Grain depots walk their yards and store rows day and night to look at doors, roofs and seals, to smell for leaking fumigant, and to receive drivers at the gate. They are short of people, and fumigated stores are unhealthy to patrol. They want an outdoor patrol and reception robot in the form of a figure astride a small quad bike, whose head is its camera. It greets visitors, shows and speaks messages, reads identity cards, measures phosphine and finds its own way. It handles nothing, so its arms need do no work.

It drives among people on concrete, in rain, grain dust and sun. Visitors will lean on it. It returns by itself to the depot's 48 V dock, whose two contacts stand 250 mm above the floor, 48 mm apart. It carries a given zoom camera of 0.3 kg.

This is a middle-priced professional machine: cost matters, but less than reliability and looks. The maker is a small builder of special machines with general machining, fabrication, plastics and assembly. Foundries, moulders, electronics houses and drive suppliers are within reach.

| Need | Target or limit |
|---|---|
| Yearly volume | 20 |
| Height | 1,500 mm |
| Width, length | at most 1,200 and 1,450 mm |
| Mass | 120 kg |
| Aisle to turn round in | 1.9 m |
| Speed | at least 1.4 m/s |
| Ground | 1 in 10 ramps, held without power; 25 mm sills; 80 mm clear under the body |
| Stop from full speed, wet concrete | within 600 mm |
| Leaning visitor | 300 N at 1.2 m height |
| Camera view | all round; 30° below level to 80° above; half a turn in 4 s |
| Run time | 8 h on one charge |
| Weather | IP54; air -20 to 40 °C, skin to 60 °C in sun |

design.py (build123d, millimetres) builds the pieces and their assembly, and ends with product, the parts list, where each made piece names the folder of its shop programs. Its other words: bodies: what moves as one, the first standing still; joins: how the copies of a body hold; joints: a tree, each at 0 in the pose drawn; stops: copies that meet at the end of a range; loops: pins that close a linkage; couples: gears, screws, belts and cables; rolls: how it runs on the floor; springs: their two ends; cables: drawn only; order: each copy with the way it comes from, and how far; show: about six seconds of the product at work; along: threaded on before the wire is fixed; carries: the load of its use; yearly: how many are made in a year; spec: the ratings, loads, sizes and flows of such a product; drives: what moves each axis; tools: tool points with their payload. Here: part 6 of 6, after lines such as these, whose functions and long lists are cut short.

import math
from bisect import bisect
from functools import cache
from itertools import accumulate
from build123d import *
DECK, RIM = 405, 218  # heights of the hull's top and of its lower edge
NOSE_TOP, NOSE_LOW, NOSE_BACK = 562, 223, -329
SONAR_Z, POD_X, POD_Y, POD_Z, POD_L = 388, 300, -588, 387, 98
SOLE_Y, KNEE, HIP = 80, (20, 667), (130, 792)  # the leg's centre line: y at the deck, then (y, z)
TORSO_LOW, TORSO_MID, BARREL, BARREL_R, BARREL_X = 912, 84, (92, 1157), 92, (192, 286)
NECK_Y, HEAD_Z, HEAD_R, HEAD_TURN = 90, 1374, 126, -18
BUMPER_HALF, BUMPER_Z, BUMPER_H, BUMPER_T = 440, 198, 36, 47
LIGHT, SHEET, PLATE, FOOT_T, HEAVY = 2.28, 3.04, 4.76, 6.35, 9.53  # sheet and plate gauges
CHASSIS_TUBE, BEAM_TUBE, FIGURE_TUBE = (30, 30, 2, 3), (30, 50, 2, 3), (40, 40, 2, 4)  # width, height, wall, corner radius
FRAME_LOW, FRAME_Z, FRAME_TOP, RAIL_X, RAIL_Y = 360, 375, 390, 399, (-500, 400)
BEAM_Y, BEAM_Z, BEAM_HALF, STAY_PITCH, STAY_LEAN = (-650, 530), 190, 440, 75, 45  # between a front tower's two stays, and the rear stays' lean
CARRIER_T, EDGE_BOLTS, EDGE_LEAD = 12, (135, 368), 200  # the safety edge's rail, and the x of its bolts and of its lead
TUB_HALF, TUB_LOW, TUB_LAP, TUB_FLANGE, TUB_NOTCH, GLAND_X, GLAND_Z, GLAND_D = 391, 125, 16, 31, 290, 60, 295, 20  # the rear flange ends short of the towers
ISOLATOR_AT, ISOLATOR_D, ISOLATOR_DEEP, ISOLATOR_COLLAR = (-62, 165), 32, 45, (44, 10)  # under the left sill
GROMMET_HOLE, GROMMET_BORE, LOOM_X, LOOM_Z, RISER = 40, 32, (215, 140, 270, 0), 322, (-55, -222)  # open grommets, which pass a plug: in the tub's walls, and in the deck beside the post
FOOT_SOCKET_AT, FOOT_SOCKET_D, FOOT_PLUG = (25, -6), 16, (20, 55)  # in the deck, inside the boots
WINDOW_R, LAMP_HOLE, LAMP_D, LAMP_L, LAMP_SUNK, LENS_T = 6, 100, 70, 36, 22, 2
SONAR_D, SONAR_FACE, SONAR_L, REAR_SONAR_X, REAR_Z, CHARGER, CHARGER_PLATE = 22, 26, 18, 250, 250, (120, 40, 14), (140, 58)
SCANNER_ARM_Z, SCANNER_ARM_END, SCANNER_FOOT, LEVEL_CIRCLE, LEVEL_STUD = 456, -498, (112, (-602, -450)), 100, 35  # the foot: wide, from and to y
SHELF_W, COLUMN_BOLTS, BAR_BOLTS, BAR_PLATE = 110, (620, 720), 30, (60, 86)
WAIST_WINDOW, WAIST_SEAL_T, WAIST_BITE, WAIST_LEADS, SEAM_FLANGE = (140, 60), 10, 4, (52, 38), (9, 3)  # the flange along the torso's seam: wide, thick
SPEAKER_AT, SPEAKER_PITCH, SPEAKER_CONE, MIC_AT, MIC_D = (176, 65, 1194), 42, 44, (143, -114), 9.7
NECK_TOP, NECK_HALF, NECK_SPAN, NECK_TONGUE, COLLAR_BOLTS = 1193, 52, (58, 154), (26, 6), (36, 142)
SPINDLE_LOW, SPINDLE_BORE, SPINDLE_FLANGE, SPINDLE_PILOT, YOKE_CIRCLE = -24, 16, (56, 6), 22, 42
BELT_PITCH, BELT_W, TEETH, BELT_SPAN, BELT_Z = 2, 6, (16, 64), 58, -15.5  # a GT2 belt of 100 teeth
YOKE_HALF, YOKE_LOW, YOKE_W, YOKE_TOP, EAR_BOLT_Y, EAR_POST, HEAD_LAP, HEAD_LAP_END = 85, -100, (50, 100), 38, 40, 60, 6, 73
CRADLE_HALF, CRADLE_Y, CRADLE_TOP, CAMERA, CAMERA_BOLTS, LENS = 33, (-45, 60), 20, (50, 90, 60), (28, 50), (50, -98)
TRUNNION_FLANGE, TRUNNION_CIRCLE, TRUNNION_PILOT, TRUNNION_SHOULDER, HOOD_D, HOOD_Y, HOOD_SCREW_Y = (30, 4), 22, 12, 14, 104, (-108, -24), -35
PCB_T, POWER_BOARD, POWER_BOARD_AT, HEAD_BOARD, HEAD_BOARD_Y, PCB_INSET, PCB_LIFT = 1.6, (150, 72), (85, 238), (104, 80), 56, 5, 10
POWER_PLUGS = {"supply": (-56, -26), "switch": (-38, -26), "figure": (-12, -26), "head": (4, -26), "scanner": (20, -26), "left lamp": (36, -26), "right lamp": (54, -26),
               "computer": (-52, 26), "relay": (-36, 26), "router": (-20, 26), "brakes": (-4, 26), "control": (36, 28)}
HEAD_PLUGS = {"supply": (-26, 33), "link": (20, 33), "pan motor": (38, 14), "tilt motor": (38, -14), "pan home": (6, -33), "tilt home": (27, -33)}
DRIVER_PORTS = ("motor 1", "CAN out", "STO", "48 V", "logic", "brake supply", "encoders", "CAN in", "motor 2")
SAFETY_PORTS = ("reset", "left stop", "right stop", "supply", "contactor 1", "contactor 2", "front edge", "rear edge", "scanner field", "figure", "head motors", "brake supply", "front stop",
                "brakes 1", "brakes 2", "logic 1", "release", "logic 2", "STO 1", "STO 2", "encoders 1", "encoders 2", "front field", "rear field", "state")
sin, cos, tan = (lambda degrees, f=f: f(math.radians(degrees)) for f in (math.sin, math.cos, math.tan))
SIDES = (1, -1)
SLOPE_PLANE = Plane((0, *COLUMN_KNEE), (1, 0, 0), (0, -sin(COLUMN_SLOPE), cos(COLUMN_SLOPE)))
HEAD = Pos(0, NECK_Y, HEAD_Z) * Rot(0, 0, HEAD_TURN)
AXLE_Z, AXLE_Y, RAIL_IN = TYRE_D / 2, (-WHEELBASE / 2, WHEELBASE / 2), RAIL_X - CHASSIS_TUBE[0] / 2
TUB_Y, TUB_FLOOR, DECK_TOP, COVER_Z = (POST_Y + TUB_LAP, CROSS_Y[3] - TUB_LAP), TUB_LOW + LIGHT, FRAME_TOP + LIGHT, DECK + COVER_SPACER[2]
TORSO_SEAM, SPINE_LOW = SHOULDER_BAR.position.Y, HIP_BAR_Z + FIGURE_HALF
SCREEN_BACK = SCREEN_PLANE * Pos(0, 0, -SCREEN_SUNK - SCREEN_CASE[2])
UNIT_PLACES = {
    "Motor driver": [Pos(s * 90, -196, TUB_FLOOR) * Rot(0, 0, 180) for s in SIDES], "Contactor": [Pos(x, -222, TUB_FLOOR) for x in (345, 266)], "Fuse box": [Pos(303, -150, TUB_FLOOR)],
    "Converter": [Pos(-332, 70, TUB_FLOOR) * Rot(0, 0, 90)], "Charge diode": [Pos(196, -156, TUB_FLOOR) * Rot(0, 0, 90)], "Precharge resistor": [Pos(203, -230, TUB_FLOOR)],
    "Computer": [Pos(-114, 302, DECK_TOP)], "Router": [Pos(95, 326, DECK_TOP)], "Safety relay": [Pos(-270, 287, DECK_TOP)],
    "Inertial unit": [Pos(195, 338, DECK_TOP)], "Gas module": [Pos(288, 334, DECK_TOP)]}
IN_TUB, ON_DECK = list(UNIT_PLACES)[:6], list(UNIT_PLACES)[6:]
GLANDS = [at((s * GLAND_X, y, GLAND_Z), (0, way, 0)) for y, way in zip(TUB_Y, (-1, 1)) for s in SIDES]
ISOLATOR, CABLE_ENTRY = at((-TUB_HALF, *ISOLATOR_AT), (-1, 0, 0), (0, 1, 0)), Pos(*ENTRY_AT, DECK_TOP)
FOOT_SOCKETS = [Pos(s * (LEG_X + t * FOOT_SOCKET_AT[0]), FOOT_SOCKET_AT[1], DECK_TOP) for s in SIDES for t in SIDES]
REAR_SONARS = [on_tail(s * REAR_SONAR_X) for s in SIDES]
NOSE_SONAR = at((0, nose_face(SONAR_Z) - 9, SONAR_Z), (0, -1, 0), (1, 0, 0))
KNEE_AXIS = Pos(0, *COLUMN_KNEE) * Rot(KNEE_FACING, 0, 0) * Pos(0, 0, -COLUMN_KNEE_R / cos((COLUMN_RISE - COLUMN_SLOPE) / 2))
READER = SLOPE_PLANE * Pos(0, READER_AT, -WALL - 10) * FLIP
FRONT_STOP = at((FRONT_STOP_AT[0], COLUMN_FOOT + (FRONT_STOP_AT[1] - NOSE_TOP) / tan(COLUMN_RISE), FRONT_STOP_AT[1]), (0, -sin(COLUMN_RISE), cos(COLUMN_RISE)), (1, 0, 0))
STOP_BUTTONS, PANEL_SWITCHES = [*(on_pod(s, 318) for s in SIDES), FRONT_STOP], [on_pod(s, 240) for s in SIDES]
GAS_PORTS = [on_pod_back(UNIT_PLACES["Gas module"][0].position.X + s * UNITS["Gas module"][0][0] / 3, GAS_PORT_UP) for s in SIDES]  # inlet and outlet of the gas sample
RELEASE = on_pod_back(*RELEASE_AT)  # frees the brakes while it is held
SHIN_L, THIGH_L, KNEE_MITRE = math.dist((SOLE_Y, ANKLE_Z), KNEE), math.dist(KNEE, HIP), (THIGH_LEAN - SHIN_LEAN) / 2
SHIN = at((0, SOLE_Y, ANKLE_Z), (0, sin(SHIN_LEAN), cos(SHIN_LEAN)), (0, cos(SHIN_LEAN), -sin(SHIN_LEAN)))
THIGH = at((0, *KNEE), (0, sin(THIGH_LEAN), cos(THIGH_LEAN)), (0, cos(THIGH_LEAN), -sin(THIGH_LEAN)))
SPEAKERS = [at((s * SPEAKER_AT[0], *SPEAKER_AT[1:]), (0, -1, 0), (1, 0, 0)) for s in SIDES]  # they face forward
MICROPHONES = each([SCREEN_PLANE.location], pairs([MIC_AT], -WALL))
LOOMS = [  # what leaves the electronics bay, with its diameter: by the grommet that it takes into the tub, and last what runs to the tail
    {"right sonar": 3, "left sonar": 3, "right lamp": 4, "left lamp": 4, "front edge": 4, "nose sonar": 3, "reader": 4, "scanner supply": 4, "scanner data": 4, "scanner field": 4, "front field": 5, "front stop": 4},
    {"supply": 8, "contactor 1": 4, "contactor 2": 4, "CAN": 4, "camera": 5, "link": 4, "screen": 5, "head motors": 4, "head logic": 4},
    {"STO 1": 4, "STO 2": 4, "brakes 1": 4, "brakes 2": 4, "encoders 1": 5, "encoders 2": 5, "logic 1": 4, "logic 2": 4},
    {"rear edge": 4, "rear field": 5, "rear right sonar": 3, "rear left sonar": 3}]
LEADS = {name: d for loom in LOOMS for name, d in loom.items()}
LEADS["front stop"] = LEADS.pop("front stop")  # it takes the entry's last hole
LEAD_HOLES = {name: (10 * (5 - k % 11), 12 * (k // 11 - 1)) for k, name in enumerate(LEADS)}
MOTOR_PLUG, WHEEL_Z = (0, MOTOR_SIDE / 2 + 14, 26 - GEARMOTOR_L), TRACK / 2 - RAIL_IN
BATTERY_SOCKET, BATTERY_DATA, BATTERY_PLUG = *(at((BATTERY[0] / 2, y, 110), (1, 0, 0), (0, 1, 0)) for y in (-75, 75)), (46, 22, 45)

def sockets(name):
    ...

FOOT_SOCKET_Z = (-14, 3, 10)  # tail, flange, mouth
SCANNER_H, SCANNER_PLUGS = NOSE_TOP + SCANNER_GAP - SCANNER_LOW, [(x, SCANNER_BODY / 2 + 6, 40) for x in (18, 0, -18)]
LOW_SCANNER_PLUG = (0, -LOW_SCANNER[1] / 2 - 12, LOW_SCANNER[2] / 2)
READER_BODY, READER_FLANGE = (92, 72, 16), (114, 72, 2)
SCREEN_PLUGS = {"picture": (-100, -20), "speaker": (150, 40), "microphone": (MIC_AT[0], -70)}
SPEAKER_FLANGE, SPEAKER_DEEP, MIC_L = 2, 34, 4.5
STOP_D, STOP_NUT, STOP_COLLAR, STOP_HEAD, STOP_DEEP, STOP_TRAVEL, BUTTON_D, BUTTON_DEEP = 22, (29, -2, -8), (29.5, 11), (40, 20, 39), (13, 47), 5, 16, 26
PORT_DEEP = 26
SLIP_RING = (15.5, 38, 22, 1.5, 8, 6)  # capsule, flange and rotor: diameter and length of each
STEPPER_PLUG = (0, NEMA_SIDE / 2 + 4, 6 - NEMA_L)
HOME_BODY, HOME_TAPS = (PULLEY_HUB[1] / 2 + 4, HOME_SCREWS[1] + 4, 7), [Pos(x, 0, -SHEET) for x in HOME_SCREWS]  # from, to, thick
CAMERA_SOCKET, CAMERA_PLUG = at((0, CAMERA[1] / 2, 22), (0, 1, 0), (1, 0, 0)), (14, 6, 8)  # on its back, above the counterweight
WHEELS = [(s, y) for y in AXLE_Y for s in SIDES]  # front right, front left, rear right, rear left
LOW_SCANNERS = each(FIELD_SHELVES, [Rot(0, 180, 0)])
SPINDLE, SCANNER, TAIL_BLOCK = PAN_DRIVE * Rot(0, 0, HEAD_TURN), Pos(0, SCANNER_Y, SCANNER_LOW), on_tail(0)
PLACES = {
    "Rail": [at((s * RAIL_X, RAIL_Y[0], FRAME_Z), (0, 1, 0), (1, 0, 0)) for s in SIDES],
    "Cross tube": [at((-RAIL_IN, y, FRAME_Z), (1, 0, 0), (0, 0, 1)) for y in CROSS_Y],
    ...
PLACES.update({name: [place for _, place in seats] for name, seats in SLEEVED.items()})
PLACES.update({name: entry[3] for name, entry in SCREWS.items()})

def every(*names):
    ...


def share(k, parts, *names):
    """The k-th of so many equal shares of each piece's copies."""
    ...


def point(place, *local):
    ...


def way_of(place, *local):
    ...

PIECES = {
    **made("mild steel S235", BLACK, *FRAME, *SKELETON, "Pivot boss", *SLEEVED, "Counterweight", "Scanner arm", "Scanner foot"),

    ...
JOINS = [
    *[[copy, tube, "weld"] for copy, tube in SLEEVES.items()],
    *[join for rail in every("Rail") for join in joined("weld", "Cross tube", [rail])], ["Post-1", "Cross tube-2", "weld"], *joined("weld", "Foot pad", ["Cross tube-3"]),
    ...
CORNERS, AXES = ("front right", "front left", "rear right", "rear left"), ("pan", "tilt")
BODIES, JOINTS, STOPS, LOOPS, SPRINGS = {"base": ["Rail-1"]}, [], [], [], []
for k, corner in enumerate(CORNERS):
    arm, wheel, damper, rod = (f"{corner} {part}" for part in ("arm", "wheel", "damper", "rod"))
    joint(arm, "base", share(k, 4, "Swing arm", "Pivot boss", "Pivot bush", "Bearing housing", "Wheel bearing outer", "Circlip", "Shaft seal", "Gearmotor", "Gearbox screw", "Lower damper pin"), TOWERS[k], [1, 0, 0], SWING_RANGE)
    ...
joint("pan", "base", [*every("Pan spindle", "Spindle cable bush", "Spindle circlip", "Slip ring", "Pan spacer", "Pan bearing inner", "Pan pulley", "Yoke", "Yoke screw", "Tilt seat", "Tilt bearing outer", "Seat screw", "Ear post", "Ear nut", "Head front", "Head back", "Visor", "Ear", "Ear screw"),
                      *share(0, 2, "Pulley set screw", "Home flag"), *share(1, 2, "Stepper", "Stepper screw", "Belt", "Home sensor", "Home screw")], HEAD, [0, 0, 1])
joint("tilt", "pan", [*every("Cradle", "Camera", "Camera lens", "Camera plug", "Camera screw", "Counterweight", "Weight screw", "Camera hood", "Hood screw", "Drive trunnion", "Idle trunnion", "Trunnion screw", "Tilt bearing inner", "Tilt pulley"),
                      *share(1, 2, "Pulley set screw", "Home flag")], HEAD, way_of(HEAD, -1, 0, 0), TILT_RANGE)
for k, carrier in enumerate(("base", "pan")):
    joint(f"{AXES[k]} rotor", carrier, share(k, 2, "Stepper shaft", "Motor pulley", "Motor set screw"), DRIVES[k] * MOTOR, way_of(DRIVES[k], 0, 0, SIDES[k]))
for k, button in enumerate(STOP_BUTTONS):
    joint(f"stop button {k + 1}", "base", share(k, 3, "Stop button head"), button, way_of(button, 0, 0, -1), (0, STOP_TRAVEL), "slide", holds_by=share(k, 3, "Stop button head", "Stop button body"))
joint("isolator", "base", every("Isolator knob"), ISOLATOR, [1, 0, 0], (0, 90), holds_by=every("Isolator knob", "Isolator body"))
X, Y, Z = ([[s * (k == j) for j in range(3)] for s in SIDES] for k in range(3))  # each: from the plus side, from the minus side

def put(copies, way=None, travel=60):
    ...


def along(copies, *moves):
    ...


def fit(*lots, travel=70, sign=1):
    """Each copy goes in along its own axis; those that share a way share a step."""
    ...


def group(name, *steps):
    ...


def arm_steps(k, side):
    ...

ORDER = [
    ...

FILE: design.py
    *group("column", put("Column front"), put(share(2, 3, "Stop button body", "Stop button head"), way_of(FRONT_STOP)), fit(share(2, 3, "Stop button nut"), share(2, 3, "Stop button contacts"), sign=-1),
           fit("Card reader", "Reader screw", travel=30), put(every("Reader plate", "Column strip"), way_of(SLOPE_PLANE.location)), put("Column cap", way_of(KNEE_AXIS)), fit("Cap screw", "Face screw")),
    *put("@column", Y[1], 400), *fit("Column screw", travel=150),
    *along("Hip front", (0, -150, 0), (850, 0, 0)), *put("Hip back", Y[0], 450), *fit("Waist screw", "Hip screw", travel=110),
    *arm_steps(0, "right"), *arm_steps(1, "left"),
    *group("rear cover", put("Rear cover"), *[put(share(k, 3, "Stop button body", "Stop button head"), way_of(STOP_BUTTONS[k])) for k in range(2)], fit("Power button", "Reset button", "Release button", "Gas port", "Vent"), fit("Button nut", "Vent nut", travel=30),
           fit(every("Stop button nut")[:2], every("Stop button contacts")[:2], sign=-1)),
    *fit("Cover spacer", travel=20), *along("@rear cover", (0, 0, 80), (0, 420, 0)), *fit("Cover screw", travel=160),
    *put("Battery", X[0], 820), *along(["Battery stop-1"], (4, 0, 4), (320, 0, 0)), *along(every("Stop screw")[:2], (0, 0, 14), (320, 0, 0)), *put(every("Stop screw")[2:], X[0], 320),
    *put("Battery plug", X[0], 320), *put("Battery door", X[0], 160), *fit("Door screw", travel=160)]


# ---------------------------------------------------------------- cables
CABLES = []
BAY_Z, LINK_Z, TUB_Z, CHEST_Z, POST_RISE = 474, 250, 305, 1060, -272  # heights and lines along which the looms run


def cable(d, *route, finish="black rubber"):
    """Straight runs between corners, with a bend at each. A name in the route is the body that carries the corners after it."""
    body, corners, through = "base", [], []
    for item in route:
        if isinstance(item, str):
            body = item
        else:
            corners.append((body, Vector(*item)))
    runs = [b - a for (_, a), (_, b) in zip(corners, corners[1:])]
    wants = [0, *(3.5 * d * tan(a.get_angle(b) / 2) for a, b in zip(runs, runs[1:])), 0]
    for k, run in enumerate(runs):
        way, room = run.normalized(), min(1, run.length / (wants[k] + wants[k + 1] + 1))
        for (carrier, corner), shift in ((corners[k], wants[k]), (corners[k + 1], -wants[k + 1])):
            through.append([carrier, [round(v, 2) for v in corner + way * shift * room], [round(v, 4) for v in way]])
    CABLES.append({"d": d, "finish": finish, "through": through})


def rise(foot, z):
    return [tuple(foot), (foot[0], foot[1], z)]


def port(name, k, copy=0, z=None):
    """From a unit's socket up to the height of its loom."""
    return rise(point(UNIT_PLACES[name][copy] * sockets(name)[k], 0, 0, 0), z or (TUB_Z if name in IN_TUB else BAY_Z))


def power_plug(name):
    return rise(point(PLACES["Power board"][0], *POWER_PLUGS[name], PCB_T), BAY_Z)


def head_plug(name):
    return rise(point(PLACES["Head board"][0], *HEAD_PLUGS[name], PCB_T), CHEST_Z)


def on(place, *corners):
    return [point(place, *corner) for corner in corners]


def safety(name, z=None):
    """The back row's leads turn forward at once, under the cover's falling roof."""
    k = SAFETY_PORTS.index(name)
    (x, y, low), top = port("Safety relay", k, z=z)
    return [(x, y, low), top] if k < len(SAFETY_PORTS) / 2 else [(x, y, low), (x, y, low + 12), (x, y - 70, top[2])]


def driver(name, copy, z=None):
    return port("Motor driver", DRIVER_PORTS.index(name), copy, z)


def loom_of(lead):
    return next(k for k, loom in enumerate(LOOMS) if lead in loom)


def slot(lead):
    """Its place in a grommet."""
    k = list(LOOMS[loom_of(lead)]).index(lead)
    return (-8, -7) if lead == "supply" else (6 * (k % 4) - 9, 6 * (k // 4) - 6 + 2 * (lead in LOOMS[1]))


def out_of_bay(lead, z):
    x, y, _ = point(CABLE_ENTRY, *LEAD_HOLES[lead], 0)
    return [(x, y, BAY_Z), (x, y, z)]


def into_tub(lead):
    dx, dz = slot(lead)
    return [*out_of_bay(lead, LOOM_Z + dz), *((LOOM_X[loom_of(lead)] + dx, TUB_Y[1] + s * 35, LOOM_Z + dz) for s in SIDES)]


def down_to(lead, end):
    """Across the tub, and down to a socket."""
    return [*into_tub(lead), *rise(end[0], LOOM_Z + slot(lead)[1])[::-1]]


def to_the_front(lead):
    *way, (x, _, z) = into_tub(lead)
    return [*way, (x, TUB_Y[0] - 40, z)]


def up_the_post(lead, z):
    dx, dy = slot(lead)
    return [*into_tub(lead), *rise((RISER[0] + dx, RISER[1] + dy, LOOM_Z + dy), z)]

def up_a_leg(lead, source, k):
    """A lead runs from the bay to a socket in a boot. From its plug the figure's own climbs shin and thigh, and passes hip and waist into the chest."""
    socket, s, side = FOOT_SOCKETS[k], SIDES[k // 2], SIDES[k % 2]
    cable(LEADS[lead], *source, *down_to(lead, on(socket, (0, 0, FOOT_SOCKET_Z[0]))))
    ahead, waist = -31, s * WAIST_LEADS[k % 2]
    shin, knee, hip = ((socket.position.X, *point(limb, ahead, 0, z)[1:]) for limb, z in ((SHIN, 80), (THIGH, ahead * tan(KNEE_MITRE)), (THIGH, THIGH_L - 14 - 3 * side)))
    return [*on(socket, (0, 0, FOOT_PLUG[1]), (0, 0, FOOT_PLUG[1] + 18)), shin, knee, hip, *rise((waist, *hip[1:]), SPINE_LOW + 10), *rise((waist, HIP[0], TORSO_LOW - 30), CHEST_Z)]


def to_slip_ring(dx, dy):
    """The fixed leads end on its rotor."""
    end = NECK_TOP + SPINDLE_LOW - SLIP_RING[3] - SLIP_RING[5]
    return [(3 * dx, NECK_Y - 34, NECK_TOP - 80), (dx, NECK_Y + dy, end - 14), (dx, NECK_Y + dy, end)]


def from_slip_ring(dx, dy):
    return ["pan", *on(HEAD, (dx, dy, NECK_TOP + SPINDLE_LOW + SLIP_RING[1] - HEAD_Z), (dx, dy, YOKE_LOW + 20))]


# Supply rails
#   48 V, 60 A: battery - isolator - main fuse - two contactors in series - a 30 A fuse for each driver (2 x 15 A); single cores of 10 mm2 (d7), then 2 x 6 mm2 (d14).
#     The second contactor closes after the first, once the resistor across it has charged the drivers. A hybrid cable (d12, phases of 2.5 mm2) takes phases, brake and encoder to each gearmotor.
#   48 V, 30 A: charging block - diode, which keeps the contacts dead off the dock - fuse - isolator - battery; 2 x 6 mm2 (d14).
#   24 V, 10 A, ahead of the contactors: fuse - converter - power board, 2 x 1.5 mm2 (d8), with a fuse for each branch: computer, router, safety relay (which feeds contactor coils, low scanners and driver logic),
#     scanner, lamps (by relay), brakes, head logic, head motors; 7.4 A in all.
#   24 V, 0.25 A, driver logic: the safety relay's supply terminals - each driver's logic input, never switched. It feeds the encoders, so they are read with the contactors open, and nothing loads the link while it charges.
#   24 V, 1.2 A, brakes: power board - the safety relay's two brake contacts in series - each driver's brake input - hybrid cable - brake, with a varistor across its coil.
#     Nothing feeds them from the DC link, so a rolling motor cannot hold them open.
#   24 V, 0.1 A, head logic: power board - head board, never switched; its 5 V feeds controller, RS-232 and the two home sensors.
#   24 V, 1.5 A, head motors: power board - a contact of the safety relay that only the stop buttons open - head board - two A4988 - steppers. The controller senses this rail, and homes after a stop.
#     Tilt motor, tilt sensor and camera take 15 of the slip ring's 18 ways.
#   From the computer: CAN to the drivers and the battery's gauge, lamp control, RS-232 to head board and inertial unit, the safety relay's state, gas module, card reader, five sonars,
#     and USB-C to the screen, which drives speakers and microphones.
#   From the router: Ethernet to computer and scanner, and with power to the camera.
#   Air: inlet port - hose - the gas module's pump and cell - hose - outlet port. Heat leaves the bay through the deck plate, and the tub through its floor.
#   2880 Wh, against 228 W on patrol (143 for the 24 V loads, 40 for brakes, contactors and drivers, 45 to roll): eight hours take 63 %, or 90 % of what is left at -20 °C.
# Stop circuit: all of it runs in the safety relay, without the computer or the drivers' firmware
#   Every stop opens both STO channels of both drivers and the brake contacts: 15 ms, and 30 more until the brakes grip.
#   Any stop button also drops both contactors and the head's motors, until the reset. Each contactor's lead holds its coil and its mirror contact: a welded one bars the reset.
#   All four encoders reach the safety relay, and the two of a side check each other. It stops on overspeed, holds reversing and all edge-guarded travel to 0.2 m/s, and picks the scanners' fields by speed, direction and turn.
#   The low scanners watch a plane 150 over the floor, ahead and behind: 1280 wide, and from the tyres' treads outward, so over both wheel tracks and round the edges' ends.
#     At 1.57 m/s the field reaches 800 past the edge (181 to react, 359 to brake on wet ground, the rest to spare); at 0.2 m/s, 250; in a turn, round the corners that lead.
#     In the dock, at 0.1 m/s, the rear field leaves the dock out and keeps both tracks. The scanner in the column watches for what overhangs.
#   A field or an edge bars only travel toward it. After standstill STO and brakes are given back for 0.1 m/s away from it, and any turn of a wheel toward it stops again.
#   While the release button is held at standstill, STO stays open and the brakes are fed, with a stop button pressed too: the robot can be pushed. Over 0.3 m/s they close again.
# Every way takes a lead with its plug on. Ties, and the plugs on the units' sockets, are not drawn
poles = [[*on(PLACES["Battery plug"][0], (s * 12, 0, BATTERY_PLUG[2])), *rise(point(PLACES["Battery plug"][0], s * 12, 0, BATTERY_PLUG[2] + 30), TUB_Z)] for s in SIDES]
studs = [[point(ISOLATOR, 8 * s, 0, -ISOLATOR_DEEP), *rise(point(ISOLATOR, 8 * s, 0, -ISOLATOR_DEEP - 30), TUB_Z)] for s in SIDES]
link = lambda a, b, z=LINK_Z: [*port(*a, z=z), *port(*b, z=z)[::-1]]
for route in ([*poles[0], *studs[0][::-1]], [*studs[1], *port("Fuse box", 3)[::-1]], link(("Fuse box", 6), ("Contactor", 3, 0)),
              link(("Contactor", 1, 0), ("Contactor", 3, 1)), link(("Contactor", 1, 1), ("Fuse box", 4))):
    cable(7, *route, finish="red rubber")
cable(7, *poles[1], *port("Fuse box", 7)[::-1])
for k in range(2):
    cable(3, *link(("Contactor", 0, k), ("Precharge resistor", 1 - k), LINK_Z - 15 - 10 * k), finish="red rubber")
    cable(4, *safety(f"contactor {k + 1}"), *down_to(f"contactor {k + 1}", port("Contactor", 2, k)))
    cable(14, *port("Fuse box", 1 - k, z=LINK_Z + 20 * k), *driver("48 V", k, LINK_Z + 20 * k)[::-1])
    for lead, socket in ((f"STO {k + 1}", "STO"), (f"brakes {k + 1}", "brake supply"), (f"encoders {k + 1}", "encoders"), (f"logic {k + 1}", "logic")):
        cable(LEADS[lead], *safety(lead), *down_to(lead, driver(socket, k)))
cable(8, *link(("Fuse box", 2), ("Converter", 0), LOOM_Z + 20))
cable(14, *on(TAIL_BLOCK, (0, 0, 0), (0, 0, -90)), *((LOOM_X[-1], TUB_Y[1] + s * 60, LOOM_Z) for s in SIDES), *port("Charge diode", 0, z=LOOM_Z)[::-1])
cable(14, *link(("Charge diode", 1), ("Fuse box", 5), LINK_Z + 20))
for k, (s, y) in enumerate(WHEELS):
    rear, plug, gland = y > 0, point(PLACES["Gearmotor"][k], *MOTOR_PLUG), GLANDS[k]
    cable(12, *driver(f"motor {1 + (rear != (s > 0))}", k % 2, GLAND_Z), *on(gland, (0, 0, -36), (0, 0, 70)), f"{CORNERS[k]} arm", *rise(plug, GLAND_Z)[::-1])
cable(4, *port("Computer", 13), *down_to("CAN", driver("CAN in", 1)))
cable(4, *driver("CAN out", 1, LINK_Z - 30), *driver("CAN in", 0, LINK_Z - 30)[::-1])
gauge = Pos(0, 0, TUB_FLOOR) * BATTERY_DATA
cable(4, *driver("CAN out", 0, TUB_Z - 15), *rise(point(gauge, 0, 0, 32), TUB_Z - 15)[::-1], point(gauge, 0, 0, 12))
cable(8, *power_plug("supply"), *down_to("supply", port("Converter", 1)))
for plug, socket in (("relay", "supply"), ("figure", "figure"), ("brakes", "brake supply")):
    cable(4, *power_plug(plug), *safety(socket)[::-1])
cable(4, *safety("state"), *port("Computer", 14)[::-1])
for plug, unit, k in (("computer", "Computer", 12), ("control", "Computer", 11), ("router", "Router", 3)):
    cable(4, *power_plug(plug), *port(unit, k)[::-1])
for k, unit, socket in ((10, "Router", 0), (9, "Inertial unit", 0), (8, "Gas module", 1)):
    cable(4, *port("Computer", k), *port(unit, socket, z=BAY_Z)[::-1])
for k, inlet in zip((2, 0), GAS_PORTS):
    cable(6, point(inlet, 0, 0, -PORT_DEEP), *port("Gas module", k, z=point(inlet, 0, 0, -PORT_DEEP)[2] - 4)[::-1], finish="clear")
for side, button in zip(("right", "left"), STOP_BUTTONS):
    cable(4, *on(button, (0, 0, -STOP_DEEP[1]), (0, 0, -70)), *safety(f"{side} stop", point(button, 0, 0, -70)[2])[::-1])
cable(4, *safety("front stop"), *up_the_post("front stop", NOSE_TOP - 22), (RISER[0] + 12, POST_RISE, NOSE_TOP + 38), *on(FRONT_STOP, (0, 0, -70), (0, 0, -STOP_DEEP[1])))
for button, end in zip(PANEL_SWITCHES, (power_plug("switch"), safety("reset"))):
    cable(3, *on(button, (0, 0, -BUTTON_DEEP), (0, 0, -51)), *end[::-1])
cable(3, *on(RELEASE, (0, 0, -BUTTON_DEEP), (0, 0, -60)), *safety("release", point(RELEASE, 0, 0, -60)[2])[::-1])
for k, (s, side) in enumerate(zip(SIDES, ("right", "left"))):
    back, (_, y, z), axle = point(PLACES["Lamp"][k], 0, 0, -LAMP_L), point(PLACES["Sonar"][k], 0, 0, -SONAR_L), AXLE_Y[0] - 90
    cable(4, *power_plug(f"{side} lamp"), *to_the_front(f"{side} lamp"), (s * 220, axle, LOOM_Z), (s * 220, back[1] + 32, back[2]), (back[0], back[1] + 32, back[2]), back)
    cable(3, *port("Computer", 7 - k), *to_the_front(f"{side} sonar"), (s * 210, axle, 345), (s * 270, y + 45, 345), (s * POD_X, y + 45, z - 3), (s * POD_X, y, z - 3))
    cable(3, *port("Computer", 5 - k), *out_of_bay(f"rear {side} sonar", LOOM_Z + 15), (s * REAR_SONAR_X, RAIL_Y[1], LOOM_Z + 15), *on(REAR_SONARS[k], (0, 0, -70), (0, 0, -SONAR_L)))
for end, way, y, s in zip(("front", "rear"), (to_the_front("front edge"), out_of_bay("rear edge", LOOM_Z + 5)), BEAM_Y, SIDES):
    cable(4, *safety(f"{end} edge"), *way, (EDGE_LEAD, y + s * 130, LOOM_Z), (EDGE_LEAD, y + s * 70, BUMPER_Z), (EDGE_LEAD, y - s * BEAM_TUBE[0] / 2, BUMPER_Z))
for end, way, scanner in zip(("front", "rear"), (to_the_front("front field"), out_of_bay("rear field", LOOM_Z - 10)), LOW_SCANNERS):
    x, y, z = LOW_SCANNER_PLUG
    cable(5, *safety(f"{end} field"), *way, *rise(point(scanner, x, y - 25, z), GLAND_Z - 15)[::-1], point(scanner, x, y, z))
cable(3, *port("Computer", 3), *up_the_post("nose sonar", DECK + 14), (RISER[0], -500, DECK + 14), (0, -560, DECK + 14), *on(NOSE_SONAR, (0, 0, -40), (0, 0, -SONAR_L)))
cable(4, *port("Computer", 2), *up_the_post("reader", SCANNER_ARM_Z), *rise((RISER[0], POST_RISE, NOSE_TOP), COLUMN_BOLTS[0] + 40), *on(READER, (-30, 0, 60), (-30, 0, READER_BODY[2])))
for use, start, plug in zip(("supply", "data", "field"), (power_plug("scanner"), port("Router", 1), safety("scanner field")), SCANNER_PLUGS):
    x, y, z = point(SCANNER, *plug)
    cable(4, *start, *up_the_post(f"scanner {use}", z), (RISER[0] + plug[0] / 3, NOSE_BACK, z), (x, y + 50, z), (x, y, z))
cable(4, *power_plug("head"), *down_to("head logic", on(FOOT_SOCKETS[3], (4.5, 0, FOOT_SOCKET_Z[0]))))
cable(5, *up_a_leg("head motors", safety("head motors"), 3), *head_plug("supply")[::-1])  # three cores from the boot up: logic, motors and their return
cable(4, *up_a_leg("link", port("Computer", 1), 1), *head_plug("link")[::-1])
cable(5, *up_a_leg("screen", port("Computer", 0), 2), *on(SCREEN_BACK, (*SCREEN_PLUGS["picture"], -35), (*SCREEN_PLUGS["picture"], 0)))
for s, speaker, microphone in zip(SIDES, SPEAKERS, MICROPHONES):
    (x, y), (mic_x, mic_y) = SCREEN_PLUGS["speaker"], SCREEN_PLUGS["microphone"]
    cable(3, *on(speaker, (0, -20, 7 - SPEAKER_DEEP), (0, -42, 7 - SPEAKER_DEEP), (0, -46, 10)), *on(SCREEN_BACK, (s * x, y, -25), (s * x, y, 0)))
    cable(3, point(microphone, 0, 0, -MIC_L), *on(SCREEN_BACK, (s * mic_x, MIC_AT[1], -15), (s * mic_x, mic_y, -15), (s * mic_x, mic_y, 0)))
pan_plug, tilt_plug = (lambda out, motor=motor: point(motor, STEPPER_PLUG[0], STEPPER_PLUG[1] + out, STEPPER_PLUG[2]) for motor in PLACES["Stepper"])
pan_eye, tilt_eye = (lambda out, sensor=sensor: point(sensor, HOME_BODY[1] - 8, 0, -SHEET - HOME_BODY[2] - out) for sensor in PLACES["Home sensor"])
cable(3, *head_plug("pan motor"), (*pan_plug(14)[:2], CHEST_Z + 50), pan_plug(14), pan_plug(0))
cable(2, *head_plug("pan home"), (pan_eye(0)[0], NECK_Y - 30, NECK_TOP - 60), pan_eye(12), pan_eye(0))
cable(3, *head_plug("tilt motor"), *to_slip_ring(2, -2))
cable(3, *from_slip_ring(2, -3), *on(HEAD, (48, -30, YOKE_LOW + 20), (66, -42, -BELT_SPAN - 10)), tilt_plug(15), tilt_plug(0))
cable(2, *head_plug("tilt home"), *to_slip_ring(2, 2))
cable(2, *from_slip_ring(2, 3), *on(HEAD, (48, 22, YOKE_LOW + 20), (60, 34, -BELT_SPAN - 10)), tilt_eye(15), tilt_eye(0))
cable(5, *up_a_leg("camera", port("Router", 2), 0), *to_slip_ring(-2, 0))
loop, behind_plug = -HOOD_D / 2 - 14, CAMERA[1] / 2 + CAMERA_PLUG[2] + 18  # half a slack turn round the idle trunnion winds and unwinds as the camera tilts
cable(3, *from_slip_ring(-3, 0), *on(HEAD, (-40, -12, YOKE_LOW + 20), (loop, -34, -BELT_SPAN), (loop, -34, 30)), "tilt", *on(HEAD, (loop, 30, 30), (loop, behind_plug, 22)),
      *on(HEAD * CAMERA_SOCKET, (0, 0, CAMERA_PLUG[2] + 18), (0, 0, CAMERA_PLUG[2])))


product = {
    "name": "Grain-depot patrol robot", "yearly": 20,
    "pieces": PIECES, "bodies": BODIES, "joins": JOINS, "joints": JOINTS, "stops": STOPS, "loops": LOOPS, "springs": SPRINGS, "order": ORDER,
    "couples": [{"follows": f"{axis} rotor", "drive": axis, "between": [f"Motor pulley-{k + 1}", f"{axis.title()} pulley-1"], "belt": f"Belt-{k + 1}"} for k, axis in enumerate(AXES)],
    "rolls": {"along": [0, -1, 0], "wheels": [[f"{corner} wheel", f"Tyre-{k + 1}"] for k, corner in enumerate(CORNERS)]},
    "drives": [*({"joint": f"{corner} wheel", "by": share(k, 4, "Gearmotor", "Gearmotor shaft"), "rated": 21, "peak": 40, "speed": 600, "brake": True} for k, corner in enumerate(CORNERS)),
               *({"joint": axis, "by": share(k, 2, "Stepper", "Stepper shaft"), "rated": 0.5, "peak": 1, "speed": speed, "brake": False} for k, (axis, speed) in enumerate(zip(AXES, (60, 40))))],
    "tools": [{"on": "Camera-1", "at": point(HEAD, 0, LENS[1], 0), "payload_kg": 0.3}],
    "carries": [{"on": ["Deck plate-1"], "newtons": 50}],
    "cables": CABLES,
    "show": [{"move": {"roll": 500}, "light": True, "seconds": 1.5}, {"move": {"pan": 110, "tilt": 50}, "seconds": 2},
             {"move": {"pan": -75, "tilt": -15}, "seconds": 3}, {"move": {"roll": 1000, "pan": 0, "tilt": 0}, "seconds": 1.5}],
    "spec": {"size": [None, None, 1500], "volts": 48, "ip": 54, "run_hours": 8,
             "grams": 120000}}
